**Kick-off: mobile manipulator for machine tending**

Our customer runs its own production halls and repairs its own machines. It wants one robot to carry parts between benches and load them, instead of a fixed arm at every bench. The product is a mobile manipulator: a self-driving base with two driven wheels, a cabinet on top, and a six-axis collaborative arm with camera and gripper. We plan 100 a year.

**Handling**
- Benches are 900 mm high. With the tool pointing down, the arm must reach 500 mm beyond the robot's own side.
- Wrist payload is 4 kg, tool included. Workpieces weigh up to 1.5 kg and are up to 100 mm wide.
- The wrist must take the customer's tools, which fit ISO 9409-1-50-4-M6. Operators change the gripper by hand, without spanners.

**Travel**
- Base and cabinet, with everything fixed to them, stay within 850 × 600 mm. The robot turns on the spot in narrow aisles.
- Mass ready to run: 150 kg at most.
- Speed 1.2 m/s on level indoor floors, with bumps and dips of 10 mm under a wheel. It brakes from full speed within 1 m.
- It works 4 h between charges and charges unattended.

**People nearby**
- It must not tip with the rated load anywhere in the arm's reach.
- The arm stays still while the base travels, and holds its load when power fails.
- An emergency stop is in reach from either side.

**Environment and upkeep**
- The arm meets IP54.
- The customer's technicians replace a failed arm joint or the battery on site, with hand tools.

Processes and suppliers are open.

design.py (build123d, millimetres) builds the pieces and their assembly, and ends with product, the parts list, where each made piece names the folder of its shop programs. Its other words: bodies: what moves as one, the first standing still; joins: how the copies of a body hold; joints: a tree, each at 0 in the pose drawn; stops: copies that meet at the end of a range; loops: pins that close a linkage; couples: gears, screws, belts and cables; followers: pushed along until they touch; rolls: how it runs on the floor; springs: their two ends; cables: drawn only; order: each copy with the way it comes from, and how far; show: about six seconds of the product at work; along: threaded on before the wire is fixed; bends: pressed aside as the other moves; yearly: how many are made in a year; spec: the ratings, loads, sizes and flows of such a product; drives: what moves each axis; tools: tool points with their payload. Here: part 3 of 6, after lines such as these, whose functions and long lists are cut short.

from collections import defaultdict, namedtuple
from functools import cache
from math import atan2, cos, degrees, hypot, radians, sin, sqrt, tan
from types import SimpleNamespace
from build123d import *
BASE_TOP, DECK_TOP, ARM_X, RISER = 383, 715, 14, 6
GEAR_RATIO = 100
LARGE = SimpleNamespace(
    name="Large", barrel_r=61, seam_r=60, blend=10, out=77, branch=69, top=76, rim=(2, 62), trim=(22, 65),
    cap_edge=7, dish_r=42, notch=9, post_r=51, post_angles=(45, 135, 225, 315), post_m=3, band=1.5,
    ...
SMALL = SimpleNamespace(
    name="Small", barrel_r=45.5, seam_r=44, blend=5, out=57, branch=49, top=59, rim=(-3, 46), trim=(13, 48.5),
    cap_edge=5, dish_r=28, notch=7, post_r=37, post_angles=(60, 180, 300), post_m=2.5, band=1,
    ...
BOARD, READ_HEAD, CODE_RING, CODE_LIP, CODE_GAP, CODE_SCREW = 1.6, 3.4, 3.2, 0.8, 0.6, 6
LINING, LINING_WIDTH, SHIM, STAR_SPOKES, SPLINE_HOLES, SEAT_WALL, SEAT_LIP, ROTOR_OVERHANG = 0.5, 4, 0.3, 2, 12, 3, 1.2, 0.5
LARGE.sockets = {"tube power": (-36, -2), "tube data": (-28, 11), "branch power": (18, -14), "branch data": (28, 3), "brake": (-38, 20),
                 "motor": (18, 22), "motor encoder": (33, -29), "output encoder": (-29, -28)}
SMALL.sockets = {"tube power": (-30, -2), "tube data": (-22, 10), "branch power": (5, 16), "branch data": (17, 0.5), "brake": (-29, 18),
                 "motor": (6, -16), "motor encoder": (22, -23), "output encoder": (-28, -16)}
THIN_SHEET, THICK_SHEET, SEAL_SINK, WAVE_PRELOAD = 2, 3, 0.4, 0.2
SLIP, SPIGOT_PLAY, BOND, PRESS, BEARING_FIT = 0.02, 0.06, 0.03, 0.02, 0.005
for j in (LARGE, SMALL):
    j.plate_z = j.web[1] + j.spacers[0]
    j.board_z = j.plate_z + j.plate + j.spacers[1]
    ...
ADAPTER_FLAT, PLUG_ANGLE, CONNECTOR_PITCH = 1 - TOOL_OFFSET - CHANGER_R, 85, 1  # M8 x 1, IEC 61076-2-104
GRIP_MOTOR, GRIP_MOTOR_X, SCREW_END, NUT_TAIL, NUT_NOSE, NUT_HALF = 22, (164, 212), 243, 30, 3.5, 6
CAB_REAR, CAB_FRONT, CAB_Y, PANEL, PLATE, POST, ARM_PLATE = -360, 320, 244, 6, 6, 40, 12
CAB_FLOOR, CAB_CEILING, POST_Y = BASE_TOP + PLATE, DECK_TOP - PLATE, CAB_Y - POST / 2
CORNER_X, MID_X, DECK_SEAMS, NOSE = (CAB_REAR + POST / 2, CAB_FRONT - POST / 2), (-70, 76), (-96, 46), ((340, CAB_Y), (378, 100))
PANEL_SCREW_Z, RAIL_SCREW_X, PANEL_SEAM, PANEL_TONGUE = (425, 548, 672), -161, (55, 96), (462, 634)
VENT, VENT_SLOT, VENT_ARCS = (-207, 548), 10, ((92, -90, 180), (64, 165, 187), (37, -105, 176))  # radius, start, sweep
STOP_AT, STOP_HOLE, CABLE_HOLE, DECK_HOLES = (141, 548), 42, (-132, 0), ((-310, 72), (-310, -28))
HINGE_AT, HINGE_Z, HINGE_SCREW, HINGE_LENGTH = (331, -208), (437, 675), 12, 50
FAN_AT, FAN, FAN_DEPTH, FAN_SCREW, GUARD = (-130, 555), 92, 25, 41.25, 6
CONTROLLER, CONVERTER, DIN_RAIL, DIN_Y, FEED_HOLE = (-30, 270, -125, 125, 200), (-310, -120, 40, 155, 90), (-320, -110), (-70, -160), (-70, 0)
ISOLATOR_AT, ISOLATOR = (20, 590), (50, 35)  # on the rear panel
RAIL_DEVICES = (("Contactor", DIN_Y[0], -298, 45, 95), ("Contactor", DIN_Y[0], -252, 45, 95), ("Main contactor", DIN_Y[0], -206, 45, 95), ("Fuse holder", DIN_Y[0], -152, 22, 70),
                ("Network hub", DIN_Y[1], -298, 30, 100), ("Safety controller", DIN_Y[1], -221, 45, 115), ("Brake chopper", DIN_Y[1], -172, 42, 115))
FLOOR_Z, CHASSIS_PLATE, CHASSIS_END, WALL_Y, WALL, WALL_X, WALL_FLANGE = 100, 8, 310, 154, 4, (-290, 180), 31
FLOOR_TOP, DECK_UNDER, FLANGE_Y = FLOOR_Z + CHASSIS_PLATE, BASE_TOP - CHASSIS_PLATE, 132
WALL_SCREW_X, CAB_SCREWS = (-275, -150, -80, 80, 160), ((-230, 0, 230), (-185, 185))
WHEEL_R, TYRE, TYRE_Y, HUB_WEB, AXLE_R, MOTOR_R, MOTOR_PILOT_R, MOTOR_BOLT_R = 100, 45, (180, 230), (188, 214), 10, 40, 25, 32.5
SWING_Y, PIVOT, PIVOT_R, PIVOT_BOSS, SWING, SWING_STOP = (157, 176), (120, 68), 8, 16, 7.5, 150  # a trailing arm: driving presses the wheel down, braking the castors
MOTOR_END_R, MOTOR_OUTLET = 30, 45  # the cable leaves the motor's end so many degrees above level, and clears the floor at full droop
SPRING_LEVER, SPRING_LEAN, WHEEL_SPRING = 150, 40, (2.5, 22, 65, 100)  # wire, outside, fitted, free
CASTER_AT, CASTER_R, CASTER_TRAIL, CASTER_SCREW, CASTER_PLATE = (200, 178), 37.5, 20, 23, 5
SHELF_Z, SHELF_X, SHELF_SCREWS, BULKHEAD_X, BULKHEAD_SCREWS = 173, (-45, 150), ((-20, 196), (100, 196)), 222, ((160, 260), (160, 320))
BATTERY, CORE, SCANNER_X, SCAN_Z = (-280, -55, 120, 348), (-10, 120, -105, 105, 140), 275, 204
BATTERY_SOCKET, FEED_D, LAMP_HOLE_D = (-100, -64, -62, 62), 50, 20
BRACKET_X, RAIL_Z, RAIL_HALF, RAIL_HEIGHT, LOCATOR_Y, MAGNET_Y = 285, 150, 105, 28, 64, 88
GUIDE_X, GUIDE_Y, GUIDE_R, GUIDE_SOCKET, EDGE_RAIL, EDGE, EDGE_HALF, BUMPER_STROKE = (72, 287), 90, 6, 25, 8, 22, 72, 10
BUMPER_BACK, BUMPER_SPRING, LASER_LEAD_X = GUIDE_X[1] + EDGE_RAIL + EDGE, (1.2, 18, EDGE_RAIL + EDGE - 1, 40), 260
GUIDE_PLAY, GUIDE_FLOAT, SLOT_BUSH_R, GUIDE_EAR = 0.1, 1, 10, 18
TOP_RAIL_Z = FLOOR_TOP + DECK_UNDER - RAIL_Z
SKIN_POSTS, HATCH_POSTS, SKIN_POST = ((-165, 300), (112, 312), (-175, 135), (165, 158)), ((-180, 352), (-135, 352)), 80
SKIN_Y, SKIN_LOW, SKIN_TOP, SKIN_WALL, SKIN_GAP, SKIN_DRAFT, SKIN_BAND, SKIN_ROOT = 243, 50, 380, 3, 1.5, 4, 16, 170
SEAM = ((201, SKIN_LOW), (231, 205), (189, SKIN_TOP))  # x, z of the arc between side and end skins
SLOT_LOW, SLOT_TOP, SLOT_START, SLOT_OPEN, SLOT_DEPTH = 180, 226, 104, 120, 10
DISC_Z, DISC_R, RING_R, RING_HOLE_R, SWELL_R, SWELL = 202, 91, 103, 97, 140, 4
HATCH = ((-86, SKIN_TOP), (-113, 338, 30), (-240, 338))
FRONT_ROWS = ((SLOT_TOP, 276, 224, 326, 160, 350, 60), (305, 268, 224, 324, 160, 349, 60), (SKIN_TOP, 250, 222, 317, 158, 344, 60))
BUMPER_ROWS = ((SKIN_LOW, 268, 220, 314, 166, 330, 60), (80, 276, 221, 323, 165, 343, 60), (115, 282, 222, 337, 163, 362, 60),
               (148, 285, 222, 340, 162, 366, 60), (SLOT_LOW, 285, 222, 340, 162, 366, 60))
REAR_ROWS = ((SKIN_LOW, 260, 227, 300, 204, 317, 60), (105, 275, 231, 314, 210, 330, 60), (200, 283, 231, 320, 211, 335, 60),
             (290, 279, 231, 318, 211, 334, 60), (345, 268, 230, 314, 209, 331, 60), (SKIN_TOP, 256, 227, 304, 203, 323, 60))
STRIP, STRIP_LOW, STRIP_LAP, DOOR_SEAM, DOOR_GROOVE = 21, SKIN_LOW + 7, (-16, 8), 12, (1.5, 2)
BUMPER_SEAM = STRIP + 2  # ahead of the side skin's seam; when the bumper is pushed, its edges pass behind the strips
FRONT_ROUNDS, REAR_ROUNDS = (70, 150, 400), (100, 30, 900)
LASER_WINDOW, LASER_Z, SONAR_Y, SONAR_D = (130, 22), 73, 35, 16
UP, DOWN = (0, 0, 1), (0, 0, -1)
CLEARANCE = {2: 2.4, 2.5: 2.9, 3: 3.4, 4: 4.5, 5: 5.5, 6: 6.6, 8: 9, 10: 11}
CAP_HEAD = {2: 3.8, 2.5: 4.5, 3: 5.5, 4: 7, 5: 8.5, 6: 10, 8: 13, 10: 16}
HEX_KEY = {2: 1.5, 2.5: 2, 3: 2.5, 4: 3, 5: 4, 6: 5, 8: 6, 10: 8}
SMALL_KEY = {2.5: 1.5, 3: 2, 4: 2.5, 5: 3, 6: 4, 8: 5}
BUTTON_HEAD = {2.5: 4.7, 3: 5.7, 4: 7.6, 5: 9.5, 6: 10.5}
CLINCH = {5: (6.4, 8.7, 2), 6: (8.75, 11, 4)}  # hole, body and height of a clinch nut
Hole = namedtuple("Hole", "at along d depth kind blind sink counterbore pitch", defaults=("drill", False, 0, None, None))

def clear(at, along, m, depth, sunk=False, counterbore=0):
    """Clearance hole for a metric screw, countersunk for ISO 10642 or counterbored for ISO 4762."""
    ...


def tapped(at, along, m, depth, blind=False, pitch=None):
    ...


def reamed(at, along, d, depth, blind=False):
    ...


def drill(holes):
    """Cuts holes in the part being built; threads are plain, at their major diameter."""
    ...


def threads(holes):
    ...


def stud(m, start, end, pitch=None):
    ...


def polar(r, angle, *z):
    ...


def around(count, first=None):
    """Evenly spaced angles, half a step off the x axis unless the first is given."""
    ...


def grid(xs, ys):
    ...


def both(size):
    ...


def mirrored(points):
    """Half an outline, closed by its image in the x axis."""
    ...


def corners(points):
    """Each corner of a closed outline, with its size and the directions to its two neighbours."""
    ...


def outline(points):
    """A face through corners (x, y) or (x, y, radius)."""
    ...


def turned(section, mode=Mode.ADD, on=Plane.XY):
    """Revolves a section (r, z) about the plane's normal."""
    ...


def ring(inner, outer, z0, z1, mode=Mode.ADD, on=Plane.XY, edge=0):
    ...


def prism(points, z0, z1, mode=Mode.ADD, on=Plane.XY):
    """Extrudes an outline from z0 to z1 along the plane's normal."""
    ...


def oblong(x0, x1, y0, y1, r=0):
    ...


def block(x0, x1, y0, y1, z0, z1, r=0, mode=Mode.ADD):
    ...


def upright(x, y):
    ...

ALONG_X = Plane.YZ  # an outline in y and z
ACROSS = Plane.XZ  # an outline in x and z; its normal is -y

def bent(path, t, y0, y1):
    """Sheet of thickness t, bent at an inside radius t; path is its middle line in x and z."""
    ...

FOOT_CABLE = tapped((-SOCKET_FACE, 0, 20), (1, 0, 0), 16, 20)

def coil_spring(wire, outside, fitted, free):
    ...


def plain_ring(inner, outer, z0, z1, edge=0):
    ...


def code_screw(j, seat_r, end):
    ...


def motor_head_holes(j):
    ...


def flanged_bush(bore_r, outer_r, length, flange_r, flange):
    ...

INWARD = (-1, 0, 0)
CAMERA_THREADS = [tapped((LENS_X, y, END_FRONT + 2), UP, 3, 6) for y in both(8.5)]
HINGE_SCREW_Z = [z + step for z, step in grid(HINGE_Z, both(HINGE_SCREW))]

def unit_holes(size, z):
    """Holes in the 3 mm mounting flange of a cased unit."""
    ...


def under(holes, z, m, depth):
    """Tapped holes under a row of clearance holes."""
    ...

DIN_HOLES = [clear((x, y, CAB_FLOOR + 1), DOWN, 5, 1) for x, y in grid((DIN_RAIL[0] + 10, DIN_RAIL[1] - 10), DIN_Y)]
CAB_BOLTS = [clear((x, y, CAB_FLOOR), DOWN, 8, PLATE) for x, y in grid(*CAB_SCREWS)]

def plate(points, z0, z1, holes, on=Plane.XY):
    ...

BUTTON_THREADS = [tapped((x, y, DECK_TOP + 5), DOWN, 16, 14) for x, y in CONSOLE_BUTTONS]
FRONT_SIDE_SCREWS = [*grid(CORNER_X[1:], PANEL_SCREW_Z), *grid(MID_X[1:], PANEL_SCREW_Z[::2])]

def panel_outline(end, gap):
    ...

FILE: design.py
def make_front_side_panel():
    return plate(panel_outline(CAB_FRONT, 0.6), 0, PANEL, [Hole((*STOP_AT, 0), UP, STOP_HOLE, PANEL), *(Hole((x, z, 0), UP, 6, PANEL) for x, z in FRONT_SIDE_SCREWS)])


def make_filter_mat():
    return plain_ring(0, VENT_ARCS[0][0] + 15, 0, 3)


STOP_BRACKET = [(1.5, -27), (1.5, -1.5), (STOP_AT[0] - MID_X[1] - POST / 2 + 26, -1.5)]
STOP_BRACKET_HOLES = [clear((THICK_SHEET, y, -POST / 2), INWARD, 5, THICK_SHEET) for y in both(16)]


def make_stop_bracket():
    with BuildPart() as part:
        bent(STOP_BRACKET, THICK_SHEET, -30, 30)
        drill([*STOP_BRACKET_HOLES, Hole((STOP_BRACKET[-1][0] - 26, 0, 0), DOWN, 22.4, THICK_SHEET)])
    return part.part


REAR_PANEL_HOLES = [Hole((CAB_REAR - PANEL, y, z), (1, 0, 0), 6, PANEL) for y, z in grid(both(POST_Y), PANEL_SCREW_Z)]
FAN_PLANE = ALONG_X.offset(CAB_REAR).shift_origin((CAB_REAR, *FAN_AT))
FAN_THREADS = [tapped((x, y, 0), UP, 4, FAN_DEPTH) for x, y in grid(both(FAN_SCREW), both(FAN_SCREW))]
GUARD_HOLES = [clear((*h.at[:2], -GUARD), UP, 4, GUARD) for h in FAN_THREADS]
ISOLATOR_HOLE = Hole((CAB_REAR, *ISOLATOR_AT), INWARD, 22.4, PANEL)
DOOR_HOLES = [Hole((CAB_FRONT, HINGE_AT[1] + 18, z), (1, 0, 0), 5, PANEL) for z in HINGE_SCREW_Z]


def make_rear_panel():
    fan = [Hole(tuple(FAN_PLANE.from_local_coords(at)), INWARD, d, PANEL) for at, d in [((0, 0, 0), FAN - 6), *((h.at, 5) for h in FAN_THREADS)]]
    return plate(oblong(-CAB_Y - PANEL, CAB_Y + PANEL, BASE_TOP, DECK_TOP, 2), CAB_REAR - PANEL, CAB_REAR, [*REAR_PANEL_HOLES, *fan, ISOLATOR_HOLE], ALONG_X)


def make_isolator():
    size, depth = ISOLATOR
    with BuildPart() as part:
        block(*both(size / 2), *both(size / 2), -depth, 0, 6)
        ring(0, 11, 0, 14)
        block(-10, 10, -3, 3, 14, 30, 2)
    return part.part


def make_isolator_nut():
    return plain_ring(11, 14.5, PANEL, PANEL + 6, 0.5)


def make_door():
    return plate(oblong(HINGE_AT[1] + 1, CAB_Y, CAB_FLOOR + 2, CAB_CEILING - 2, 2), CAB_FRONT, CAB_FRONT + PANEL,
                 [*DOOR_HOLES, Hole((CAB_FRONT, POST_Y, PANEL_SCREW_Z[1]), (1, 0, 0), 12.2, PANEL)], ALONG_X)


def make_door_knob():
    with BuildPart() as part:
        turned([(0, 0), (6, 0, 0.4), (6, PANEL), (9, PANEL), (6, 14), (11, 18), (11, 23, 2), (0, 23)])
    return part.part


POST_LEAF_HOLES = [clear((0, -POST_Y - HINGE_AT[1], z), INWARD, 5, 11, counterbore=5.5) for z in both(HINGE_SCREW)]
DOOR_LEAF_HOLES = [tapped((-5, 18, z), (1, 0, 0), 4, 5) for z in both(HINGE_SCREW)]


def make_post_leaf():
    half = HINGE_LENGTH / 2
    with BuildPart() as part:
        block(CAB_FRONT - HINGE_AT[0], 0, -30, 0, -half, half, 1)
        ring(0, 4.8, -half, half)
        ring(2.5, 5, -10.1, 10.1, Mode.SUBTRACT)
        drill(POST_LEAF_HOLES)
    return part.part


def make_door_leaf():
    with BuildPart() as part:
        block(-5, 0, 5.2, 30, -HINGE_LENGTH / 2, HINGE_LENGTH / 2, 1)
        block(-4, 0, 1, 8, -10, 10)
        ring(0, 4.8, -10, 10)
        drill([Hole((0, 0, -10), UP, 5.1, 20), *DOOR_LEAF_HOLES])
    return part.part


def make_fan():
    with BuildPart() as part:
        block(-FAN / 2, FAN / 2, -FAN / 2, FAN / 2, 0, FAN_DEPTH, 5)
        ring(17, FAN / 2 - 2, 0, FAN_DEPTH, Mode.SUBTRACT)
        with Locations((0, 0, FAN_DEPTH / 2)), PolarLocations(30, 7):
            Box(30, 20, 1.2, rotation=(40, 0, 0))
        drill(FAN_THREADS)
    return part.part


def make_fan_guard():
    with BuildPart() as part:
        with BuildSketch(Plane.XY.offset(-GUARD)):
            RectangleRounded(FAN + 4, FAN + 4, 5)
            with GridLocations(0, 8, 1, 9):
                SlotOverall(FAN - 20, 5, mode=Mode.SUBTRACT)
        extrude(amount=GUARD)
        drill(GUARD_HOLES)
    return part.part


def cased_unit(size, z, fins):
    """A bought unit on a mounting flange, with cooling fins along its top."""
    x0, x1, y0, y1, height = size
    with BuildPart() as part:
        block(x0, x1, y0 - 18, y1 + 18, z, z + 3, 4)
        block(x0, x1, y0, y1, z, z + height, 4)
        with Locations(((x0 + x1) / 2, (y0 + y1) / 2, z + height)), GridLocations(0, (y1 - y0) / (fins + 1), 1, fins):
            Box(x1 - x0 - 30, 7, 16, mode=Mode.SUBTRACT)
        drill(unit_holes(size, z))
    return part.part


def make_arm_controller():
    return cased_unit(CONTROLLER, CAB_FLOOR, 9)


def make_converter():
    return cased_unit(CONVERTER, CAB_FLOOR, 8)


def make_din_rail():
    """Top-hat rail 35 x 7.5, EN 60715."""
    half = [(13.5, 0), (13.5, 6.5), (17.5, 6.5), (17.5, 7.5), (12.5, 7.5), (12.5, 1)]
    with BuildPart() as part:
        prism([(side * y, CAB_FLOOR + z) for side in (1, -1) for y, z in half[::side]], *DIN_RAIL, on=ALONG_X)
        drill([h._replace(at=(h.at[0], 0, h.at[2])) for h in DIN_HOLES[::2]])
    return part.part


def rail_device(name):
    width, height = next(size for unit, _, _, *size in RAIL_DEVICES if unit == name)
    half = [(0, 7.5), (17.5, 7.5), (17.5, 6.5), (15.5, 6.5), (15.5, 3), (42, 3), (42, height - 20), (23, height - 20), (23, height)]
    with BuildPart() as part:
        prism([*half[1:], *((-y, z) for y, z in half[:0:-1])], 0, width, on=ALONG_X)
    return part.part


# ================================================================ base: chassis and drive
def caster_holes():
    return [clear((x, y, FLOOR_Z - CASTER_PLATE), UP, 6, CASTER_PLATE) for x, y in grid(both(CASTER_SCREW), both(CASTER_SCREW))]


SKIN_BRACKET = [(CHASSIS_END - 1, FLOOR_TOP + 1), (BRACKET_X + 1, FLOOR_TOP + 1), (BRACKET_X + 1, RAIL_Z + 16)][::-1]
BRACKET_HOLES = [clear((BRACKET_X + 15, y, FLOOR_TOP + 2), DOWN, 5, 2) for y in both(80)]
LOCATOR_HOLES = [clear((BRACKET_X + 2, y, RAIL_Z), INWARD, 5, 2) for y in both(LOCATOR_Y)]
BELLY_HOLES = [clear((270, y, FLOOR_Z - 3), UP, 5, 3) for y in both(36)]
DECK_SCREWS = [clear((x, y, BASE_TOP), DOWN, 6, CHASSIS_PLATE, sunk=True) for x, y in grid(WALL_SCREW_X, both(FLANGE_Y))]
GUIDE_SCREWS = [clear((x, y, FLOOR_Z), UP, 5, CHASSIS_PLATE) for x, y in grid((GUIDE_X[0] + 24, GUIDE_X[1] - 22), both(70))]
PIVOT_BLOCK, PIVOT_FOOT, PIVOT_FLOAT = 19, 9, 0.5
PIVOT_SCREWS = [clear((PIVOT[0] + x, y, FLOOR_Z - PIVOT_FOOT), UP, 6, PIVOT_FOOT) for x, y in grid(both(PIVOT_BOSS + 9), both(WALL_Y - PIVOT_BLOCK / 2))]
CHASSIS_NOSE = [(252, 200, 15), (CHASSIS_END, 115, 15)]


def floor_holes(end):
    """Holes of the front (1) or rear (-1) floor plate, each drawn with its outer end toward +x."""
    spots = [(end * x, y) for x, y in grid(WALL_SCREW_X, both(FLANGE_Y)) if end * x > 0]
    spots += [(CASTER_AT[0] + h.at[0], y + h.at[1]) for h in caster_holes() for y in both(CASTER_AT[1])]
    front = [*GUIDE_SCREWS, Hole((LASER_LEAD_X, 0, FLOOR_TOP), DOWN, 16, CHASSIS_PLATE), *under(PIVOT_SCREWS, FLOOR_TOP, 6, CHASSIS_PLATE)]
    own = front if end > 0 else under(BRACKET_HOLES, FLOOR_TOP, 5, CHASSIS_PLATE)
    return [*(tapped((x, y, FLOOR_TOP), DOWN, 6, CHASSIS_PLATE) for x, y in spots), *under(BELLY_HOLES, FLOOR_TOP, 5, CHASSIS_PLATE), *own]


def floor_plate(end):
    return plate(mirrored([(55, WALL_Y, 4), (160, WALL_Y, 6), (166, 212, 8), (240, 212, 15), CHASSIS_NOSE[1]]), FLOOR_Z, FLOOR_TOP, floor_holes(end))


def make_front_floor():
    return floor_plate(1)


def make_rear_floor():
    return floor_plate(-1)


SOCKET_SCREWS = [clear((sum(BATTERY_SOCKET[:2]) / 2, y, BATTERY[3]), UP, 5, DECK_UNDER - BATTERY[3], counterbore=9) for y in both(38)]


def load_deck_holes():
    return [*DECK_SCREWS, *under(CAB_BOLTS, BASE_TOP, 8, CHASSIS_PLATE), *under(SOCKET_SCREWS, BASE_TOP, 5, CHASSIS_PLATE), Hole((*FEED_HOLE, BASE_TOP), DOWN, FEED_D, CHASSIS_PLATE),
            *(tapped((end * h.at[0], h.at[1], BASE_TOP), DOWN, 5, CHASSIS_PLATE) for h in BRACKET_HOLES for end in both(1))]


def make_load_deck():
    return plate(mirrored([*((-x, y, r) for x, y, r in reversed(CHASSIS_NOSE)), *CHASSIS_NOSE]), DECK_UNDER, BASE_TOP, load_deck_holes())


SPRING_WAY = polar(1, 90 - SPRING_LEAN, 0)


def by_spring(along, across=0):
    """Length and height of a point near the wheel spring: along it from its seat on the arm, and across it away from the pivot."""
    point = Vector(PIVOT) + Vector(polar(SPRING_LEVER + across, 180 - SPRING_LEAN)) + Vector(SPRING_WAY) * along
    return point.X, point.Y


# A chassis wall lies on its outer face: x is the height, y runs along the vehicle.
WALL_PATH = [(FLOOR_TOP + WALL / 2, WALL_FLANGE), (FLOOR_TOP + WALL / 2, WALL / 2), (DECK_UNDER - WALL / 2, WALL / 2), (DECK_UNDER - WALL / 2, WALL_FLANGE)]
BLOCK_THREADS = [(14, y) for y in both(15)]
BLOCK_SCREWS = [by_spring(WHEEL_SPRING[2] + x, y) for x, y in BLOCK_THREADS]
LAMP_HOLE = (0, 250)


def wall_holes(hand):
    web = lambda x, z: (z, hand * x, 0)
    return [*(clear(web(*at), UP, 5, WALL) for at in SHELF_SCREWS + BULKHEAD_SCREWS), *(clear(web(*at), UP, 6, WALL) for at in BLOCK_SCREWS),
            *(clear(web(*at), UP, 6, WALL) for at in SKIN_POSTS + HATCH_POSTS), Hole(web(*LAMP_HOLE), UP, LAMP_HOLE_D, WALL),
            *(Hole((z, hand * x, WALL_Y - FLANGE_Y), (1, 0, 0), d, WALL) for x in WALL_SCREW_X for z, d in ((FLOOR_TOP, CLEARANCE[6]), (DECK_UNDER - WALL, CLINCH[6][0])))]


def chassis_wall(hand):
    x, z = hand * PIVOT[0], SWING_STOP
    throw = (z - PIVOT[1]) * sin(radians(SWING)) + 4
    with BuildPart() as part:
        bent(WALL_PATH, WALL, *sorted(hand * end for end in WALL_X))
        block(0, WHEEL_R + MOTOR_R + 20, -50, 50, 0, WALL_FLANGE, 25, Mode.SUBTRACT)
        block(z - 7, z + 7, x - throw, x + throw, 0, WALL, 2, Mode.SUBTRACT)
        drill(wall_holes(hand))
    return part.part


def make_right_wall():
    return chassis_wall(1)


def make_left_wall():
    return chassis_wall(-1)


INSIDE_Y = WALL_Y - WALL
# The shelf's x runs across the vehicle and its y to the rear; the bulkhead's x runs across, its y up.
SHELF_PATH = [(1.5 - INSIDE_Y, SHELF_Z + 34), (1.5 - INSIDE_Y, SHELF_Z - 1.5), (INSIDE_Y - 1.5, SHELF_Z - 1.5), (INSIDE_Y - 1.5, SHELF_Z + 34)]
SHELF_HOLES = [*(Hole((side * INSIDE_Y, -x, z), (-side, 0, 0), CLINCH[5][0], 3) for x, z in SHELF_SCREWS for side in both(1)),
               *(Hole((h.at[1], -h.at[0], SHELF_Z), DOWN, CLINCH[5][0], 3) for h in unit_holes(CORE, 0))]
BULKHEAD_PATH = [(1.5 - INSIDE_Y, 148), (1.5 - INSIDE_Y, BULKHEAD_X - 1.5), (INSIDE_Y - 1.5, BULKHEAD_X - 1.5), (INSIDE_Y - 1.5, 148)]
SCANNER_SCREWS = [clear((y, z, BULKHEAD_X - 3), UP, 5, 3) for y, z in grid(both(36), (255, 295))]
BULKHEAD_NUTS = [Hole((side * INSIDE_Y, z, x), (-side, 0, 0), CLINCH[5][0], 3) for x, z in BULKHEAD_SCREWS for side in both(1)]
BULKHEAD_HOLES = [*BULKHEAD_NUTS, *SCANNER_SCREWS, Hole((0, 275, BULKHEAD_X), DOWN, 24, 3)]
SCANNER_THREADS = [tapped((BULKHEAD_X, *h.at[:2]), (1, 0, 0), 5, 9) for h in SCANNER_SCREWS]


def make_shelf():
    with BuildPart() as part:
        bent(SHELF_PATH, THICK_SHEET, -SHELF_X[1], -SHELF_X[0])
        drill(SHELF_HOLES)
    return part.part


def make_bulkhead():
    with BuildPart() as part:
        bent(BULKHEAD_PATH, THICK_SHEET, 240, 340)
        drill(BULKHEAD_HOLES)
    return part.part


def make_skin_bracket():
    with BuildPart() as part:
        bent(SKIN_BRACKET, THIN_SHEET, -RAIL_HALF, RAIL_HALF)
        drill([*BRACKET_HOLES, *LOCATOR_HOLES])
    return part.part


# The swing arm lies in x and y, which are the vehicle's length and height; the spring block's x runs on from the spring's end.
SWING_THICK = SWING_Y[1] - SWING_Y[0]
SWING_HOLES = [*(clear((x, WHEEL_R + z, SWING_THICK), DOWN, 5, SWING_THICK) for x, z in (polar(MOTOR_BOLT_R, a) for a in around(4))),
               reamed((*PIVOT, SWING_THICK), DOWN, 2 * PIVOT_R + 4, SWING_THICK), reamed((PIVOT[0], SWING_STOP, SWING_THICK), DOWN, 7.97, SWING_THICK),
               reamed((*by_spring(-2), SWING_THICK / 2), tuple(-Vector(SPRING_WAY)), 8, 9, True)]
MOTOR_SEAT = Hole((0, WHEEL_R, SWING_THICK), DOWN, 2 * (MOTOR_PILOT_R + SLIP), SWING_THICK)
BLOCK_DEPTH = sum(SWING_Y) - 2 * WALL_Y
BLOCK_HOLES = [*(tapped((x, y, BLOCK_DEPTH), DOWN, 6, BLOCK_DEPTH) for x, y in BLOCK_THREADS), reamed((2, 0, BLOCK_DEPTH / 2), (1, 0, 0), 8, 9, True)]
SPRING_SEAT = [(0, -10), (4 + PRESS, -10, 0.5), (4 + PRESS, -2), (11, -2), (11, 0), (8, 0), (8, 8, 1), (0, 8)]
PIVOT_END, PIVOT_SHOULDER = SWING_Y[1] + PIVOT_FLOAT, WALL_Y - PIVOT_BLOCK
PIVOT_AXLE = [(0, -PIVOT_END), (PIVOT_R - 0.01, -PIVOT_END, 0.5), (PIVOT_R - 0.01, -PIVOT_SHOULDER), (10, -PIVOT_SHOULDER), (10, PIVOT_SHOULDER),
              (PIVOT_R - 0.01, PIVOT_SHOULDER), (PIVOT_R - 0.01, PIVOT_END, 0.5), (0, PIVOT_END)]
PIVOT_BLOCK_HOLES = [reamed((*PIVOT, PIVOT_BLOCK), DOWN, 2 * PIVOT_R, PIVOT_BLOCK),
                     *(clear((h.at[0], FLOOR_Z, PIVOT_BLOCK / 2), (0, -1, 0), 6, PIVOT_FOOT) for h in PIVOT_SCREWS[::2])]
PIVOT_THREADS = [tapped((0, 0, end * PIVOT_END), (0, 0, -end), 6, 15, True) for end in (1, -1)]
RIM_R = WHEEL_R - TYRE
WHEEL_HUB = [(AXLE_R + 0.01, HUB_WEB[0], 0.5), (RIM_R - 8, HUB_WEB[0]), (RIM_R - 8, TYRE_Y[0]), (RIM_R, TYRE_Y[0], 1), (RIM_R, TYRE_Y[1], 1),
             (RIM_R - 8, TYRE_Y[1]), (RIM_R - 8, HUB_WEB[1]), (AXLE_R + 0.01, HUB_WEB[1], 0.5)]
KEY, KEYWAY_TOP = 6, AXLE_R + 2.8  # DIN 6885 for a 20 mm shaft
MOTOR_THREADS = [tapped(polar(MOTOR_BOLT_R, a, SWING_Y[0]), DOWN, 5, 12) for a in around(4)]
SHAFT_THREAD = tapped((0, 0, HUB_WEB[1] - 0.5), DOWN, 6, 16)


def make_swing_arm():
    front, low, horn, cheek = PIVOT[0] + PIVOT_BOSS, PIVOT[1] - PIVOT_BOSS, SWING_STOP + 12, MOTOR_R + 6
    saddle = by_spring(-2, -70)
    with BuildPart() as part:
        prism([(front, low, 15), (front, horn, 8), (front - 30, horn, 8), (90, saddle[1], 14), (*saddle, 14), (*by_spring(-2, 18), 5), (-cheek, 130, 40), (-cheek, low, 40)], 0, SWING_THICK)
        drill([*SWING_HOLES, MOTOR_SEAT])
    return part.part


def make_pivot_block():
    half = [(PIVOT_BOSS + 17, FLOOR_Z, 0), (PIVOT_BOSS + 17, FLOOR_Z - PIVOT_FOOT, 0), (PIVOT_BOSS, FLOOR_Z - PIVOT_FOOT, 3.2), (PIVOT_BOSS, PIVOT[1] - PIVOT_BOSS, 15)]
    return plate([(PIVOT[0] + side * x, z, r) for side in (1, -1) for x, z, r in half[::side]], 0, PIVOT_BLOCK, PIVOT_BLOCK_HOLES)


def make_spring_block():
    return plate(oblong(2, 26, -24, 24, 3), 0, BLOCK_DEPTH, BLOCK_HOLES)


def make_spring_seat():
    with BuildPart() as part:
        turned(SPRING_SEAT)
    return part.part


def make_wheel_spring():
    return coil_spring(*WHEEL_SPRING)


def make_pivot_axle():
    with BuildPart() as part:
        turned(PIVOT_AXLE)
        drill(PIVOT_THREADS)
    return part.part


def make_pivot_bush():
    return flanged_bush(PIVOT_R + 0.02, PIVOT_R + 2 + PRESS, SWING_THICK - 2, PIVOT_R + 5, SWING_Y[0] - WALL_Y - 0.1)


def make_wheel_hub():
    with BuildPart() as part:
        turned(WHEEL_HUB)
        block(0, KEYWAY_TOP, -KEY / 2, KEY / 2, *HUB_WEB, mode=Mode.SUBTRACT)
    return part.part


def make_tyre():
    with BuildPart() as part:
        revolve(ACROSS * outline([(RIM_R + BOND, TYRE_Y[0]), (WHEEL_R, TYRE_Y[0], 10), (WHEEL_R, TYRE_Y[1], 10), (RIM_R + BOND, TYRE_Y[1])]), Axis.Z)
    return part.part


def make_key():
    with BuildPart() as part:
        prism(oblong(-KEY / 2, KEY / 2, HUB_WEB[0] + 2, HUB_WEB[0] + 24, KEY / 2), AXLE_R - 3.5, AXLE_R + 2.5, on=ALONG_X)
    return part.part


def make_wheel_motor():
    face = SWING_Y[0]
    with BuildPart() as part:
        turned([(0, 25), (MOTOR_END_R, 25, 2), (MOTOR_END_R, 50), (MOTOR_R - 2, 50, 2), (MOTOR_R - 2, 110), (MOTOR_R, 110), (MOTOR_R, face, 1), (MOTOR_PILOT_R, face),
                (MOTOR_PILOT_R, face + 16, 1), (12.55, face + 16), (12.55, face - 15), (0, face - 15)])
        drill(MOTOR_THREADS)
    return part.part


def make_wheel_shaft():
    with BuildPart() as part:
        turned([(0, SWING_Y[0] - 14.9), (12.5, SWING_Y[0] - 14.9), (12.5, HUB_WEB[0]), (AXLE_R, HUB_WEB[0]), (AXLE_R, HUB_WEB[1] - 0.5, 0.5), (0, HUB_WEB[1] - 0.5)])
        add(make_key(), mode=Mode.SUBTRACT)
        drill([SHAFT_THREAD])
    return part.part


def make_end_washer():
    return plain_ring(3.3, 14, 0, 3)


def make_caster_plate():
    with BuildPart() as part:
        block(-30, 30, -30, 30, FLOOR_Z - CASTER_PLATE, FLOOR_Z, 6)
        turned([(0, 84), (12, 84), (12, 87), (8, 87), (8, FLOOR_Z), (0, FLOOR_Z)])
        drill(caster_holes())
    return part.part


CASTER_AXLE = ACROSS.shift_origin((-CASTER_TRAIL, 0, CASTER_R))


def make_caster_fork():
    with BuildPart() as part:
        prism([(14, 84), (-20, 84), (-CASTER_TRAIL - 11, CASTER_R - 9, 7), (-CASTER_TRAIL + 7, CASTER_R - 9, 7)], -16, 16, on=ACROSS)
        block(-50, 50, -12.6, 12.6, 0, 79, mode=Mode.SUBTRACT)
        ring(0, 22, 81, FLOOR_Z - CASTER_PLATE - 0.05)
        turned([(0, 83.95), (12.05, 83.95), (12.05, 87.05), (8.05, 87.05), (8.05, FLOOR_Z), (0, FLOOR_Z)], Mode.SUBTRACT)
        ring(0, 4, -18, 18, on=CASTER_AXLE)
    return part.part


def make_caster_wheel():
    return plain_ring(4.05, CASTER_R, -12.5, 12.5, 4)


BATTERY_THREADS = [tapped((-BRACKET_X, y, z), (1, 0, 0), 5, 12) for y, z in grid(both(LOCATOR_Y), (RAIL_Z, TOP_RAIL_Z))]
EDGE_THREADS = [tapped((GUIDE_X[1], y, RAIL_Z), (1, 0, 0), 5, EDGE_RAIL) for y in both(LOCATOR_Y)]


def make_battery():
    x0, x1, half, top = BATTERY
    with BuildPart() as part:
        block(x0, x1, -half, half, FLOOR_TOP, top, 10)
        for hole in BATTERY_THREADS:
            ring(0, 8, 0, 6, on=Plane(hole.at, z_dir=hole.along))
        prism(oblong(-55, 55, 250, 285, 10), x0, x0 + 25, Mode.SUBTRACT, ALONG_X)
        drill(BATTERY_THREADS)
    return part.part


def make_battery_socket():
    return plate(oblong(*BATTERY_SOCKET, 4), BATTERY[3], DECK_UNDER, SOCKET_SCREWS)


def make_base_controller():
    return cased_unit(CORE, SHELF_Z, 9)


def make_scanner():
    with BuildPart() as part:
        block(BULKHEAD_X, 2 * SCANNER_X - BULKHEAD_X, -51, 51, SCAN_Z + 22, 312, 8)
        turned([(0, SCAN_Z - 32), (40, SCAN_Z - 32, 3), (40, SCAN_Z - 20), (47, SCAN_Z + 22), (0, SCAN_Z + 22)], on=upright(SCANNER_X, 0))
        drill(SCANNER_THREADS)
    return part.part


def make_low_laser():
    with BuildPart() as part:
        block(250, 305, -45, 45, FLOOR_Z - 3, FLOOR_Z, 5)
        block(255, 305, -25, 25, LASER_Z + 10, FLOOR_Z, 4)
        ring(0, 20, LASER_Z - 14, LASER_Z + 12, on=upright(280, 0), edge=2)
        drill(BELLY_HOLES)
    return part.part


def make_charge_contacts():
    with BuildPart() as part:
        block(240, 300, -45, 45, FLOOR_Z - 3, FLOOR_Z, 5)
        block(240, 300, -26, 26, 56, FLOOR_Z, 4)
        for y in both(13):
            block(246, 294, y - 7, y + 7, 53, 56, 2)
        drill(BELLY_HOLES)
    return part.part


def make_edge_rail():
    return plate(oblong(*both(EDGE_HALF), RAIL_Z - 12, RAIL_Z + 12), GUIDE_X[1], GUIDE_X[1] + EDGE_RAIL, EDGE_THREADS, ALONG_X)


def make_safety_edge():
    with BuildPart() as part:
        prism([(BUMPER_BACK - EDGE, RAIL_Z - 12), (BUMPER_BACK, RAIL_Z - 12, 9), (BUMPER_BACK, RAIL_Z + 12, 9), (BUMPER_BACK - EDGE, RAIL_Z + 12)], *both(EDGE_HALF), on=ACROSS)
    return part.part


# The bumper slides on two long rods: the left one leads it in round bushes, the right one floats sideways in slotted ones.
# Its springs hold it out, and a push squeezes the safety edge.
GUIDE_PATH = [(GUIDE_X[0] + 1.5, RAIL_Z + 16), (GUIDE_X[0] + 1.5, FLOOR_TOP + 1.5), (GUIDE_X[1] - 1.5, FLOOR_TOP + 1.5), (GUIDE_X[1] - 1.5, RAIL_Z + 16)]
GUIDE_NUTS = [Hole((*h.at[:2], FLOOR_TOP), UP, CLINCH[5][0], THICK_SHEET) for h in GUIDE_SCREWS]
GUIDE_SEATS = [reamed((x, y, RAIL_Z), (way, 0, 0), 2 * (GUIDE_R + 1 if y > 0 else SLOT_BUSH_R), THICK_SHEET) for x, way in zip(GUIDE_X, (1, -1)) for y in both(GUIDE_Y)]
ROD_COLLAR, ROD_TIP = GUIDE_X[1] + 1 + BUMPER_STROKE, BUMPER_BACK + GUIDE_SOCKET - 1
BUMPER_ROD = [(0, GUIDE_X[0] - 1), (GUIDE_R, GUIDE_X[0] - 1, 0.8), (GUIDE_R, ROD_TIP, 0.8), (0, ROD_TIP)]
SLOT_BUSH = [(0, -6), (SLOT_BUSH_R + 2 * PRESS, -6, 0.3), (SLOT_BUSH_R + 2 * PRESS, 0), (SLOT_BUSH_R + 2, 0), (SLOT_BUSH_R + 2, 1), (0, 1)]
ROD_THREAD = tapped((0, 0, GUIDE_X[0] - 1), UP, 6, 15, True)


def make_bumper_guide():
    with BuildPart() as part:
        bent(GUIDE_PATH, THICK_SHEET, *both(GUIDE_Y + GUIDE_EAR))
        block(0, GUIDE_X[0] + 12, *both(GUIDE_Y - GUIDE_EAR), FLOOR_TOP, SHELF_Z, 3, Mode.SUBTRACT)  # the drives' cables pass between the ears
        drill([*GUIDE_NUTS, *GUIDE_SEATS, *(clear(h.at, INWARD, 5, THICK_SHEET) for h in EDGE_THREADS), Hole((LASER_LEAD_X, 0, FLOOR_TOP), UP, 16, THICK_SHEET)])
    return part.part


def make_guide_bush():
    return flanged_bush(GUIDE_R + GUIDE_PLAY, GUIDE_R + 1 + PRESS, 6, GUIDE_R + 4, 1)


def make_slot_bush():
    with BuildPart() as part:
        turned(SLOT_BUSH)
        with BuildSketch():
            SlotCenterToCenter(2 * GUIDE_FLOAT, 2 * (GUIDE_R + GUIDE_PLAY))
        extrude(amount=SLOT_BUSH_R, both=True, mode=Mode.SUBTRACT)
    return part.part


def make_stop_sleeve():
    return plain_ring(GUIDE_R + BOND, GUIDE_R + 1.5, ROD_COLLAR, BUMPER_BACK)


def make_bumper_rod():
    with BuildPart() as part:
        turned(BUMPER_ROD)
        drill([ROD_THREAD])
    return part.part


def make_bumper_spring():
    return coil_spring(*BUMPER_SPRING)


# ================================================================ base: skins
def seam_x(z):
    arc = Edge.make_three_point_arc(*SEAM)
    return arc.arc_center.X + sqrt(arc.radius ** 2 - (z - arc.arc_center.Y) ** 2)


def between_seams(gap, mode):
    """The field between the front and the rear seam, right across the base."""
    low, top = SKIN_LOW - 20, SKIN_TOP + 20
    arc = [(seam_x(z) + gap, z) for z in (low, DISC_Z, top)]
    with BuildSketch(ACROSS) as field:
        with BuildLine():
            ThreePointArc(*arc)
            ThreePointArc(*((-x, z) for x, z in arc))
            for x, z in (arc[0], arc[2]):
                Line((-x, z), (x, z))
        make_face()
    extrude(field.sketch, 2 * SKIN_Y, both=True, mode=mode)

def skin_plan(row, rounds, inset):
    """Plan of an end skin at one row: a narrow band along the seam, then cheek, corner and nose."""
    z, *xy = row
    slope, band_x = tan(radians(SKIN_DRAFT)), seam_x(z) + SKIN_BAND
    half = [(SKIN_ROOT - 2 * inset, SKIN_Y + slope * (seam_x(z) - SKIN_ROOT + 2 * inset)), (band_x, SKIN_Y - slope * SKIN_BAND), *zip(xy[::2], xy[1::2], rounds)]
    points = []
    for corner, r, back, on in corners(mirrored(half)):
        moved = corner + (back + on).normalized() * (inset / sin(radians(back.get_angle(on)) / 2))
        points.append((moved.X, moved.Y, r and r - inset))
    return Pos(0, 0, z) * outline(points)


@cache
def skin_body(rows, rounds, inset=0):
    slopes = [0, *((above[5] - below[5]) / (above[0] - below[0]) for below, above in zip(rows, rows[2:])), 0]
    with BuildPart() as body:
        loft([Pos(inset * (1 - hypot(1, slope)), 0, 0) * skin_plan(row, rounds, inset) for row, slope in zip(rows, slopes)])
    return body.part


def end_skin(rows, rounds):
    with BuildPart() as part:
        add(skin_body(rows, rounds))
        add(skin_body(rows, rounds, SKIN_WALL), mode=Mode.SUBTRACT)
        between_seams(0, Mode.SUBTRACT)
    return part.part


def make_front_skin():
    return end_skin(FRONT_ROWS, FRONT_ROUNDS)


SONAR_HOLES = [Hole((336, y, RAIL_Z), INWARD, SONAR_D + 1, 10) for y in both(SONAR_Y)]


def door_seam_floor():
    """Plan of the floor of the groove over the battery door."""
    return skin_plan((HATCH[1][1], *REAR_ROWS[-2][1:]), REAR_ROUNDS, 0.6)


def make_rear_skin():
    """Drawn with its nose toward +x. The battery door's seam is a groove, and the skin comes off as one."""
    (width, depth), top, arc = DOOR_GROOVE, HATCH[1][1], Edge.make_three_point_arc(*SEAM)
    centre, (inner, outer) = ACROSS.shift_origin((arc.arc_center.X + DOOR_SEAM, 0, arc.arc_center.Y)), (arc.radius + half for half in both(width / 2))
    with BuildPart() as sides:
        ring(inner, outer, -300, 300, on=centre)
        block(0, 400, -300, 300, 0, top + width, mode=Mode.INTERSECT)
        block(0, 400, *both(SKIN_Y - depth), 0, SKIN_TOP, mode=Mode.SUBTRACT)
    with BuildPart() as groove:
        block(SKIN_ROOT, 400, -300, 300, top, top + width)
        extrude(door_seam_floor(), width, UP, mode=Mode.SUBTRACT)
        ring(0, inner, -310, 310, Mode.SUBTRACT, centre)
        add(sides.part)
    with BuildPart() as part:
        add(end_skin(REAR_ROWS, REAR_ROUNDS))
        add(groove.part, mode=Mode.SUBTRACT)
        drill(SONAR_HOLES)
    return part.part


LEDGE = mirrored([(SKIN_ROOT - 20, -229), (244, -229, 60), (274, -211, 60), (322, -154, 140), (345, -58, 380)])


def bumper_body(inset=0):
    """Its top face falls toward the nose by the tool's draft."""
    with BuildPart() as body:
        add(skin_body(BUMPER_ROWS, FRONT_ROUNDS, inset))
        prism([(0, 0), (400, 0), (400, SLOT_LOW - 11 - inset), (0, SLOT_LOW + 7 - inset)], -300, 300, Mode.INTERSECT, ACROSS)
        fillet(max(body.faces(), key=lambda face: face.normal_at().Z).edges().sort_by(Axis.X)[1:], 2 * SKIN_WALL - inset)
    return body.part


def laser_window():
    width, height = LASER_WINDOW
    return oblong(-width / 2, width / 2, LASER_Z - height / 2, LASER_Z + height / 2, 8)


def make_bumper():
    with BuildPart() as part:
        add(bumper_body())
        add(bumper_body(SKIN_WALL), mode=Mode.SUBTRACT)
        between_seams(BUMPER_SEAM, Mode.SUBTRACT)
        prism(LEDGE, SLOT_LOW - 14, SLOT_LOW, Mode.SUBTRACT)
        ledge, cut = max(part.faces().filter_by(GeomType.PLANE), key=lambda face: face.center().Z), outline(LEDGE).outer_wire()
        chamfer([edge for edge in ledge.edges() if cut.distance_to(((edge @ 0.5).X, (edge @ 0.5).Y, 0)) < 0.01], 0.45)  # the trimmed edge is deburred
        prism(laser_window(), CHASSIS_END, 400, Mode.SUBTRACT, ALONG_X)
    return part.part


def side_room():
    """What lies behind the right side skin, with the swelling round the light disc and the recess of the scanner slot."""
    face, margin = SKIN_Y - SKIN_WALL, 30
    slot = lambda lean: oblong(SLOT_START + 1.5 * lean, 600, SLOT_LOW - SKIN_WALL + lean, SLOT_TOP + SKIN_WALL - lean / 2, 3 + SKIN_WALL)
    with BuildPart() as slab:
        prism(oblong(-SEAM[1][0] - margin, SEAM[1][0] + margin, SKIN_LOW - margin, SKIN_TOP + margin), face - margin, face, on=ACROSS)
        turned([(0, face), (SWELL_R, face), (RING_R, face + SWELL), (0, face + SWELL)], on=ACROSS.shift_origin((0, 0, DISC_Z)).rotated((0, 90, 0)))
        loft([ACROSS.offset(y) * outline(slot(lean)) for y, lean in ((face - SLOT_DEPTH, 5), (face + SWELL + 1, 0))], ruled=True, mode=Mode.SUBTRACT)
    return slab.part


def hatch_outline(gap):
    (x0, z0), (x1, z1, r), (x2, _) = HATCH
    return [(x0 + gap + (x0 - x1) / 4, z0 + (z0 - z1) / 4), (x1 + gap, z1 - gap, r), (x2, z1 - gap), (x2, z0 + (z0 - z1) / 4)]


def side_outline():
    with BuildPart() as shape:
        between_seams(-SKIN_GAP, Mode.ADD)
        block(-300, 300, -300, -220, SKIN_LOW, SKIN_TOP, mode=Mode.INTERSECT)
    return shape.part


def side_trim():
    """What the router leaves of a side skin, seen from the side."""
    with BuildPart() as shape:
        add(side_outline())
        prism(hatch_outline(SKIN_GAP), 0, 300, Mode.SUBTRACT, ACROSS)
        prism(oblong(SLOT_OPEN, 300, SLOT_LOW + 6, SLOT_TOP - 3.5, 3.5), 0, 300, Mode.SUBTRACT, ACROSS)
        ring(0, RING_HOLE_R, 0, 300, Mode.SUBTRACT, ACROSS.shift_origin((0, 0, DISC_Z)))
    return shape.part


def make_right_skin():
    with BuildPart() as part:
        add(side_room())
        offset(amount=SKIN_WALL, kind=Kind.ARC)
        add(side_room(), mode=Mode.SUBTRACT)
        add(side_trim(), mode=Mode.INTERSECT)
    return part.part


def make_left_skin():
    with BuildPart() as part:
        add(make_right_skin().mirror(ACROSS))
    return part.part


def seam_band(back, front, top):
    with BuildPart() as part:
        between_seams(front, Mode.ADD)
        between_seams(back, Mode.SUBTRACT)
        block(0, 300, *both(SKIN_WALL / 2), STRIP_LOW, top, mode=Mode.INTERSECT)
    return part.part


def make_side_strip():
    """The fixed strip between side skin and bumper."""
    return seam_band(0, STRIP, SLOT_LOW - 2)


def make_strip_lap():
    """It is bonded behind the side skin and carries the strip."""
    return seam_band(*STRIP_LAP, SLOT_LOW - 8)


def make_hatch():
    with BuildPart() as part:
        prism(hatch_outline(0), SKIN_Y - SKIN_WALL, SKIN_Y, on=ACROSS)
        add(side_outline(), mode=Mode.INTERSECT)
    return part.part


MAGNET_CUP = [(0, 0), (10, 0), (10, 9, 0.5), (6.1, 9, 1), (6.1, 3), (0, 3)]


def make_magnet_cup():
    with BuildPart() as part:
        turned(MAGNET_CUP)
    return part.part


def skin_rail(rows, rounds, z, back, holes=(), glue_line=0.1):
    """A bar that is bonded inside an end skin."""
    with BuildPart() as part:
        block(back, 400, -RAIL_HALF, RAIL_HALF, z - RAIL_HEIGHT / 2, z + RAIL_HEIGHT / 2, 3)
        add(skin_body(rows, rounds, SKIN_WALL + glue_line), mode=Mode.INTERSECT)
        if holes:
            drill(holes)
    return part.part


def rail_pockets(z):
    return [Hole((BRACKET_X + 2, side * y, z), (1, 0, 0), d, depth) for side in both(1) for y, d, depth in ((LOCATOR_Y, 9, 6), (MAGNET_Y, 12.2, 3))]


def make_front_rail():
    return skin_rail(FRONT_ROWS, FRONT_ROUNDS, TOP_RAIL_Z, BRACKET_X + 2, rail_pockets(TOP_RAIL_Z))


def make_bumper_rail():
    sockets = [Hole((BUMPER_BACK, y, RAIL_Z), (1, 0, 0), 2 * GUIDE_R + 0.3, GUIDE_SOCKET) for y in both(GUIDE_Y)]
    return skin_rail(BUMPER_ROWS, FRONT_ROUNDS, RAIL_Z, BUMPER_BACK, sockets, glue_line=0.18)


def make_rear_rail():
    return skin_rail(REAR_ROWS, REAR_ROUNDS, TOP_RAIL_Z, BRACKET_X + 2, rail_pockets(TOP_RAIL_Z))


def make_sonar_rail():
    sonars = [hole for y in both(SONAR_Y) for hole in (Hole((BRACKET_X, y, RAIL_Z), (1, 0, 0), SONAR_D + 0.2, 60), Hole((297, y, RAIL_Z), UP, 8, RAIL_HEIGHT))]
    return skin_rail(REAR_ROWS, REAR_ROUNDS, RAIL_Z, BRACKET_X + 2, [*rail_pockets(RAIL_Z), *sonars])


def make_sonar():
    return plain_ring(0, SONAR_D / 2, 308, 333, 0.8)


# The light disc's z points out of the side skin.
RING_BACK, RING_SEAT, RING_BORE_R, LAMP_R, LAMP_SOCKET = SKIN_Y - SKIN_WALL, SKIN_Y + SWELL, 78, 93, -75
LIGHT_RING = [(RING_BORE_R, RING_BACK), (LAMP_R - 6, RING_BACK), (LAMP_R - 6, RING_BACK + 2.5),  # the lamps stand in this rebate
              (RING_HOLE_R - 0.2, RING_BACK + 2.5, 0.5), (RING_HOLE_R - 0.2, RING_SEAT), (RING_R, RING_SEAT), (RING_R, RING_SEAT + 1.5),
              (DISC_R + 2, RING_SEAT + 4), (DISC_R + 0.2, RING_SEAT + 4), (DISC_R + 0.2, RING_SEAT + 1), (RING_BORE_R, RING_SEAT + 1)]
RING_THREADS = [tapped(polar(RING_BORE_R + 4.5, a, RING_BACK), UP, 3, RING_SEAT + 1 - RING_BACK) for a in around(4)]
LAMP_HOLES = [Hole((*h.at[:2], 0), UP, 3.2, BOARD) for h in RING_THREADS]


def make_light_ring():
    with BuildPart() as part:
        turned(LIGHT_RING)
        drill(RING_THREADS)
    return part.part


def make_light_disc():
    return plain_ring(0, DISC_R, 0, 3)


def make_lamp_board():
    with BuildPart() as part:
        ring(RING_BORE_R - 14, LAMP_R + 6, 0, BOARD)
        drill(LAMP_HOLES)
    return part.part


# ================================================================ standard parts
def hexagon(flats):
    return [polar(flats / sqrt(3), a) for a in around(6)]


def screw(kind, m, length):
    """Cap (ISO 4762), Button (ISO 7380), Sunk (ISO 10642) or Set (ISO 4026)."""
    r = m / 2
    if kind == "Cap":
        head, key = [(r, 0), (CAP_HEAD[m] / 2, 0), (CAP_HEAD[m] / 2, m, 0.1 * m)], HEX_KEY[m]
    elif kind == "Button":
        rim = BUTTON_HEAD[m] / 2
        head, key = [(r, 0), (rim, 0), (rim, 0.1 * m), (0.8 * rim, 0.37 * m), (0.47 * rim, 0.55 * m)], SMALL_KEY[m]
    elif kind == "Sunk":
        head, key = [(r, -0.62 * m), (1.12 * m, 0)], SMALL_KEY[m]
    else:
        head, key = [(r, 0)], r
    top = head[-1][1]
    with BuildPart() as part:
        turned([(0, -length), (r, -length, 0.1 * m), *head, (0, top)])
        prism(hexagon(key), top - 0.45 * m, top, Mode.SUBTRACT)
    return part.part


def dowel(d, length):
    return plain_ring(0, d / 2, 0, length, 0.1 * d)


def nut(m):
    flats, height = {4: (7, 3.2), 5: (8, 4.7), 6: (10, 5.2)}[m]
    return plate(hexagon(flats), 0, height, [Hole((0, 0, 0), UP, m, height)])


SPACER_STUD, SPACER_THREAD = {2.5: 6, 3: 6, 6: 10}, 6.5


def spacer(m, length):
    with BuildPart() as part:
        prism(hexagon({2.5: 4, 3: 5, 6: 10}[m]), 0, length)
        ring(0, m / 2, -SPACER_STUD[m], 0)
        drill([tapped((0, 0, length), DOWN, m, SPACER_THREAD)])
    return part.part


def clinch_nut(m):
    shank, body, height = CLINCH[m]
    with BuildPart() as part:
        turned([(m / 2, -0.9), (shank / 2, -0.9), (shank / 2, 0), (body / 2, 0), (body / 2, height), (m / 2, height)])
    return part.part


def make_magnet():
    return plain_ring(0, 6, 0, 3, 0.2)


# ================================================================ list of pieces
CAST, BAR, SHEET, PROFILE = "aluminium A356", "aluminium 6061-T6", "aluminium 5052-H32", "aluminium 6063-T6"
STEEL, STAINLESS, TURNING_STEEL = "mild steel S235", "stainless steel 304", "stainless steel 303"
ARM_GREY, CAP_GREY, SILVER, BRIGHT, BLACK = "#4b4c4e paint", "#46484a plastic", "#c6c8ca paint", "aluminium", "black plastic"
WHITE, PALE, SKIN_GREY, CHASSIS = "#dcdee0 plastic", "#d0d4d7 plastic", "#929597 plastic", "black paint"
PIECES, PLACES, BODIES = {}, defaultdict(list), defaultdict(list, chassis=[])
JOINS, AXES, STOPS, LOOPS, COUPLES, FOLLOWERS, SPRINGS, DRIVES, CABLES = ([] for _ in range(9))


def made(material, finish, *names):
    for name in names:
        PIECES[name] = {"folder": name.lower().replace(" ", "_"), "material": material, "finish": finish}


def bought(name, what, finish, grams, material="steel", **more):
    PIECES[name] = {"bought": what, "finish": finish, "material": material, "grams": grams, **more}


def sized(*names):
    return [f"{j.name} {name}" for j in (LARGE, SMALL) for name in names]


made(CAST, ARM_GREY, *sized("housing"), "Upper arm", "Forearm")
made(CAST, "#9a9da0 paint", "Foot", "Elbow")
made("ABS", CAP_GREY, *sized("cap"))
made("silicone", "#c4c7c9 rubber", *sized("cap seal"))
made("rubber EPDM", "#404143 rubber", *sized("band"))
made(BAR, BRIGHT, *sized("output flange", "bearing plate", "gear spacer", "retainer"), "End module", "Camera neck", "Tool adapter", "Changer", "Tool plate", "Gripper shell",
     "Finger tip", "Cabinet floor", "Arm plate", "Rear deck", "Middle deck", "Front deck", "Riser", "Console plate", "Swing arm", "Spring block", "Wheel hub",
     "Pivot block", "Large encoder plate", "Heat block", "Camera bracket")
made(STAINLESS, "stainless steel", *sized("output tube"), "Changer latch")
made("stainless spring steel 301", "stainless steel", "Lever plate", "Link plate")
made(TURNING_STEEL, "stainless steel", *sized("rotor shaft"), "Pivot axle", "Spring seat")
made("free-cutting steel 11SMnPb30", "blackened steel", "Bumper rod")
made("spring steel", "blackened steel", *sized("brake star", "slip washer"), "Brake spring", "Wheel spring", "Latch spring", "Bumper spring")
made("steel C45", "blackened steel", "Brake pin", *sized("output hub"))
made(STEEL, "zinc steel", "Small encoder plate", "Stop bracket")
made("FR4", "green plastic", *sized("drive board"), "Lamp board")
made(SHEET, BRIGHT, "Cable tab", "Gripper yoke", "Gripper cover", "Deck bracket")
made("ABS", SILVER, "Pod rear", "Pod front")
made("brass C360", "brass", "Drive nut")
made("acetal (POM)", BLACK, "Link core", "Slot bush")
made("ABS", BLACK, "Link cover", "Magnet cup")
made("PETG", BLACK, "Collar half", "Actuator carrier", "Front rail", "Bumper rail", "Rear rail", "Sonar rail")
made("rubber NBR", "black rubber", "Finger pad", "Deck grommet")
made("foam", "black foam", "Filter mat")
made(PROFILE, BRIGHT, "Corner post", "Hinge post", "Middle post", "Frame rail")
made("ABS", WHITE, "Rear side panel", "Front side panel", "Rear panel", "Door", "Light disc")
made(BAR, CHASSIS, "Front floor", "Rear floor", "Cheek disc")
made(SHEET, CHASSIS, "Right wall", "Left wall")
made(STEEL, CHASSIS, "Load deck", "Shelf", "Bulkhead", "Skin bracket", "Bumper guide")  # the load deck's weight keeps the base from tipping
made("ABS", PALE, "Front skin", "Bumper", "Rear skin", "Side strip", "Strip lap")
made("ABS", SKIN_GREY, "Right skin", "Left skin", "Hatch")
made("PC", "#74777b plastic", "Light ring")  # a smoke-tinted diffusing grade: grey until it is lit

for j, grams in ((LARGE, lambda large, small: large), (SMALL, lambda large, small: small)):
    motor = f"frameless brushless motor {2 * j.stator_r:.0f} x {j.stack[1] - j.stack[0]:.0f} mm, 48 V, 18 slots, 16 poles, {grams('1.65 N m at 15 A, 2 N m at 18 A', '0.45 N m at 5 A, 0.7 N m peak')}"
    gear = f"strain wave reducer set CSD-{j.gear_size}-{GEAR_RATIO}-2A, big bore; {grams('cam hub and one dowel slot', 'cam hub')} machined to order by its maker"
    roller = "crossed roller bearing {}, {} x {} x {}".format(grams("RB 6013", "RA 5008"), *j.roller)
    bearing, solenoid = grams("ball bearing 6806, 30 x 42 x 7", "BEARING 6804"), f"push solenoid {j.solenoid[0]} x {j.solenoid[1]}, 72 ohm, 2 W holding, pulled in at 48 V"
    bought(f"{j.name} stator", motor, "copper", grams(470, 150), "copper")
    bought(f"{j.name} rotor", motor, "blackened steel", grams(187, 58))
    bought(f"{j.name} circular spline", gear, "steel", grams(270, 68))
    bought(f"{j.name} flexspline", gear, "steel", grams(55, 17))
    bought(f"{j.name} wave generator", gear, "steel", grams(185, 45))
    bought(f"{j.name} roller outer ring", roller, "steel", grams(160, 42))
    bought(f"{j.name} roller inner ring", roller, "steel", grams(140, 38))
    bought(f"{j.name} bearing outer ring", bearing, "steel", grams(17, 12))
    bought(f"{j.name} bearing inner ring", bearing, "steel", grams(9, 6))
    bought(f"{j.name} snap ring", f"light internal retaining ring for a {j.bearing[1]} mm bore, {j.snap_ring[1]} thick", "blackened steel", grams(2, 1), "spring steel")
    bought(f"{j.name} lip seal", "shaft seal G {} x {} x {}, NBR".format(*j.lip_seal), "black rubber", grams(6, 5), "rubber NBR")
    bought(f"{j.name} nose seal", "shaft seal G {} x {} x {}, NBR".format(*j.nose_seal), "black rubber", grams(2, 1), "rubber NBR")
    bought(f"{j.name} bearing spring", f"wave spring washer for a {j.bearing[1]} mm bore, {grams(60, 40)} N as fitted", "blackened steel", 1, "spring steel", flexible=True)
    bought(f"{j.name} wave washer", f"wave spring washer for a {2 * j.end_r:.0f} mm shaft, free height {grams(5.5, 1.8)}, 60 N/mm, {grams(180, 60)} N as fitted",
           "blackened steel", grams(4, 0.5), "spring steel", flexible=True)
    bought(f"{j.name} brake lining", f"dry friction lining for a {2 * j.end_r:.0f} mm slip hub, {LINING} thick, friction 0.35 to 0.45", "#5a4a3c plastic", grams(0.4, 0.3), "phenolic laminate")
    bought(f"{j.name} shim", f"shim ring DIN 988 {2 * j.end_r:.0f} x {j.shim_d}, 0.1 to 0.5 as needed", "steel", grams(1.5, 0.6))
    bought(f"{j.name} circlip", f"circlip DIN 471 {2 * j.end_r:.0f} x {j.clip[1]}", "blackened steel", grams(3, 1), "spring steel")
    bought(f"{j.name} motor code ring", f"incremental magnet ring {2 * j.code_r:.0f} mm on a hub", "blackened steel", grams(16, 8),
           threads=threads([code_screw(j, j.end_r, j.shaft_end)]))
    bought(f"{j.name} output code ring", f"absolute magnet ring {2 * j.code_r:.0f} mm on a hub", "blackened steel", grams(20, 10),
           threads=threads([code_screw(j, j.tube[0] / 2, j.tube_end)]))
    bought(f"{j.name} motor read head", f"incremental encoder read head for a {2 * j.code_r:.0f} mm ring, 3.3 V", "green plastic", 3, "FR4", threads=threads(motor_head_holes(j)))
    bought(f"{j.name} output read head", f"absolute encoder read head for a {2 * j.code_r:.0f} mm ring, 19 bit, 3.3 V", "green plastic", 3, "FR4")
    bought(f"{j.name} solenoid", solenoid, "zinc steel", grams(18, 11), threads=stud(7, 0, -j.plate))
    bought(f"{j.name} plunger", solenoid, "steel", 2)
    bought(f"{j.name} tube bush", f"flanged polymer bush {j.tube[0]} x {j.tube[0] + 2} x 4", "grey plastic", 1, "acetal (POM)")

bought("Gap pad", "thermal gap pad 36 x 20, 3 W/m K, self-adhesive", "grey rubber", 4, "silicone")
bought("Arm socket", "hybrid connector M16 x 1.5 with keyed plug, 48 V 30 A and data", BLACK, 45, "brass", threads=stud(16, 0, -FOOT_CABLE.depth))
bought("Indicator ring", "flexible LED light strip 2.5 mm, 24 V 0.5 W", "#e4e6e8 rubber", 1.2, "silicone")
bought("Camera", "colour camera module, 5 megapixel, autofocus, 5 V 1.5 W", BLACK, 60, "aluminium", threads=threads(CAMERA_THREADS))
bought("Ring light", "LED ring light with cover glass, 24 V 1 W", "#2a2d33 plastic", 8, "glass")
bought("Pod button", "push button 10 mm, 24 V", "chrome", 4)
bought("Tool socket", "M8 x 1 panel socket with protective cap", BLACK, 6, "brass", threads=stud(8, 0, -11, CONNECTOR_PITCH))
bought("Tool module", "potted tool I/O module, 48 V to 24 V 1.5 A", "green plastic", 30, "FR4")
bought("Tool plug", "angled M8 x 1 connector, 8 pole, with panel socket", "#b4d0ec plastic", 14, "PVC", threads=stud(8, 0, -6, CONNECTOR_PITCH))
bought("Tool contacts", "spring contact connector 8 mm, 8 pole, 24 V 2 A", BLACK, 1, "PBT")
GRIP_DRIVE = "brushless motor 22 mm with planetary gear 19:1, encoder, driver and M6 lead screw, 24 V 20 W, 0.3 N m"
bought("Gripper motor", GRIP_DRIVE, "blackened steel", 115)
bought("Lead screw", GRIP_DRIVE, "steel", 9, threads=stud(6, GRIP_MOTOR_X[1] + 1, SCREW_END))
bought("Park switch", "coded non-contact safety sensor, 24 V, range 10 mm", BLACK, 25, "PBT")
bought("Park tag", "coded tag of the safety sensor, passive", BLACK, 15, "PBT")
bought("Cable tie", "cable tie 2.4 mm", BLACK, 0.2, "PA6")
bought("Lead coupling", "in-line M12 network coupling, moulded on its leads", BLACK, 12, "PVC")
bought("Strap", "hook-and-loop cable strap 26 mm", "black fabric", 10, "fabric")
OPERATOR_PANEL = "operator panel with display, key switch and buttons, 24 V 3 W"
bought("Console", OPERATOR_PANEL, "#a9acae plastic", 520, "ABS", threads=threads(BUTTON_THREADS))
bought("Display", OPERATOR_PANEL, "#4c5258 plastic", 7, "glass")
for name, finish in (("Brake button", "#e09a28 plastic"), ("Off button", "#b4202c plastic"), ("On button", "#1f5c4c plastic"), ("Key switch", "chrome")):
    bought(name, OPERATOR_PANEL, finish, 6, "PC", threads=stud(16, 0, -12))
STOP = "emergency stop switch 40 mm, two normally closed contacts, 24 V 3 A"
bought("Stop button", STOP, "#b81e24 plastic", 55, "PA6", threads=stud(22, 0, -12, 1))
bought("Stop nut", "panel nut M22 x 1", BLACK, 3, "PA6", threads=[{**stud(22, -2, -8, 1)[0], "male": False}])
bought("Door knob", "knob with magnetic catch", BLACK, 14, "PA6")
bought("Post leaf", "cabinet hinge 50 mm", "zinc steel", 70, "zinc")
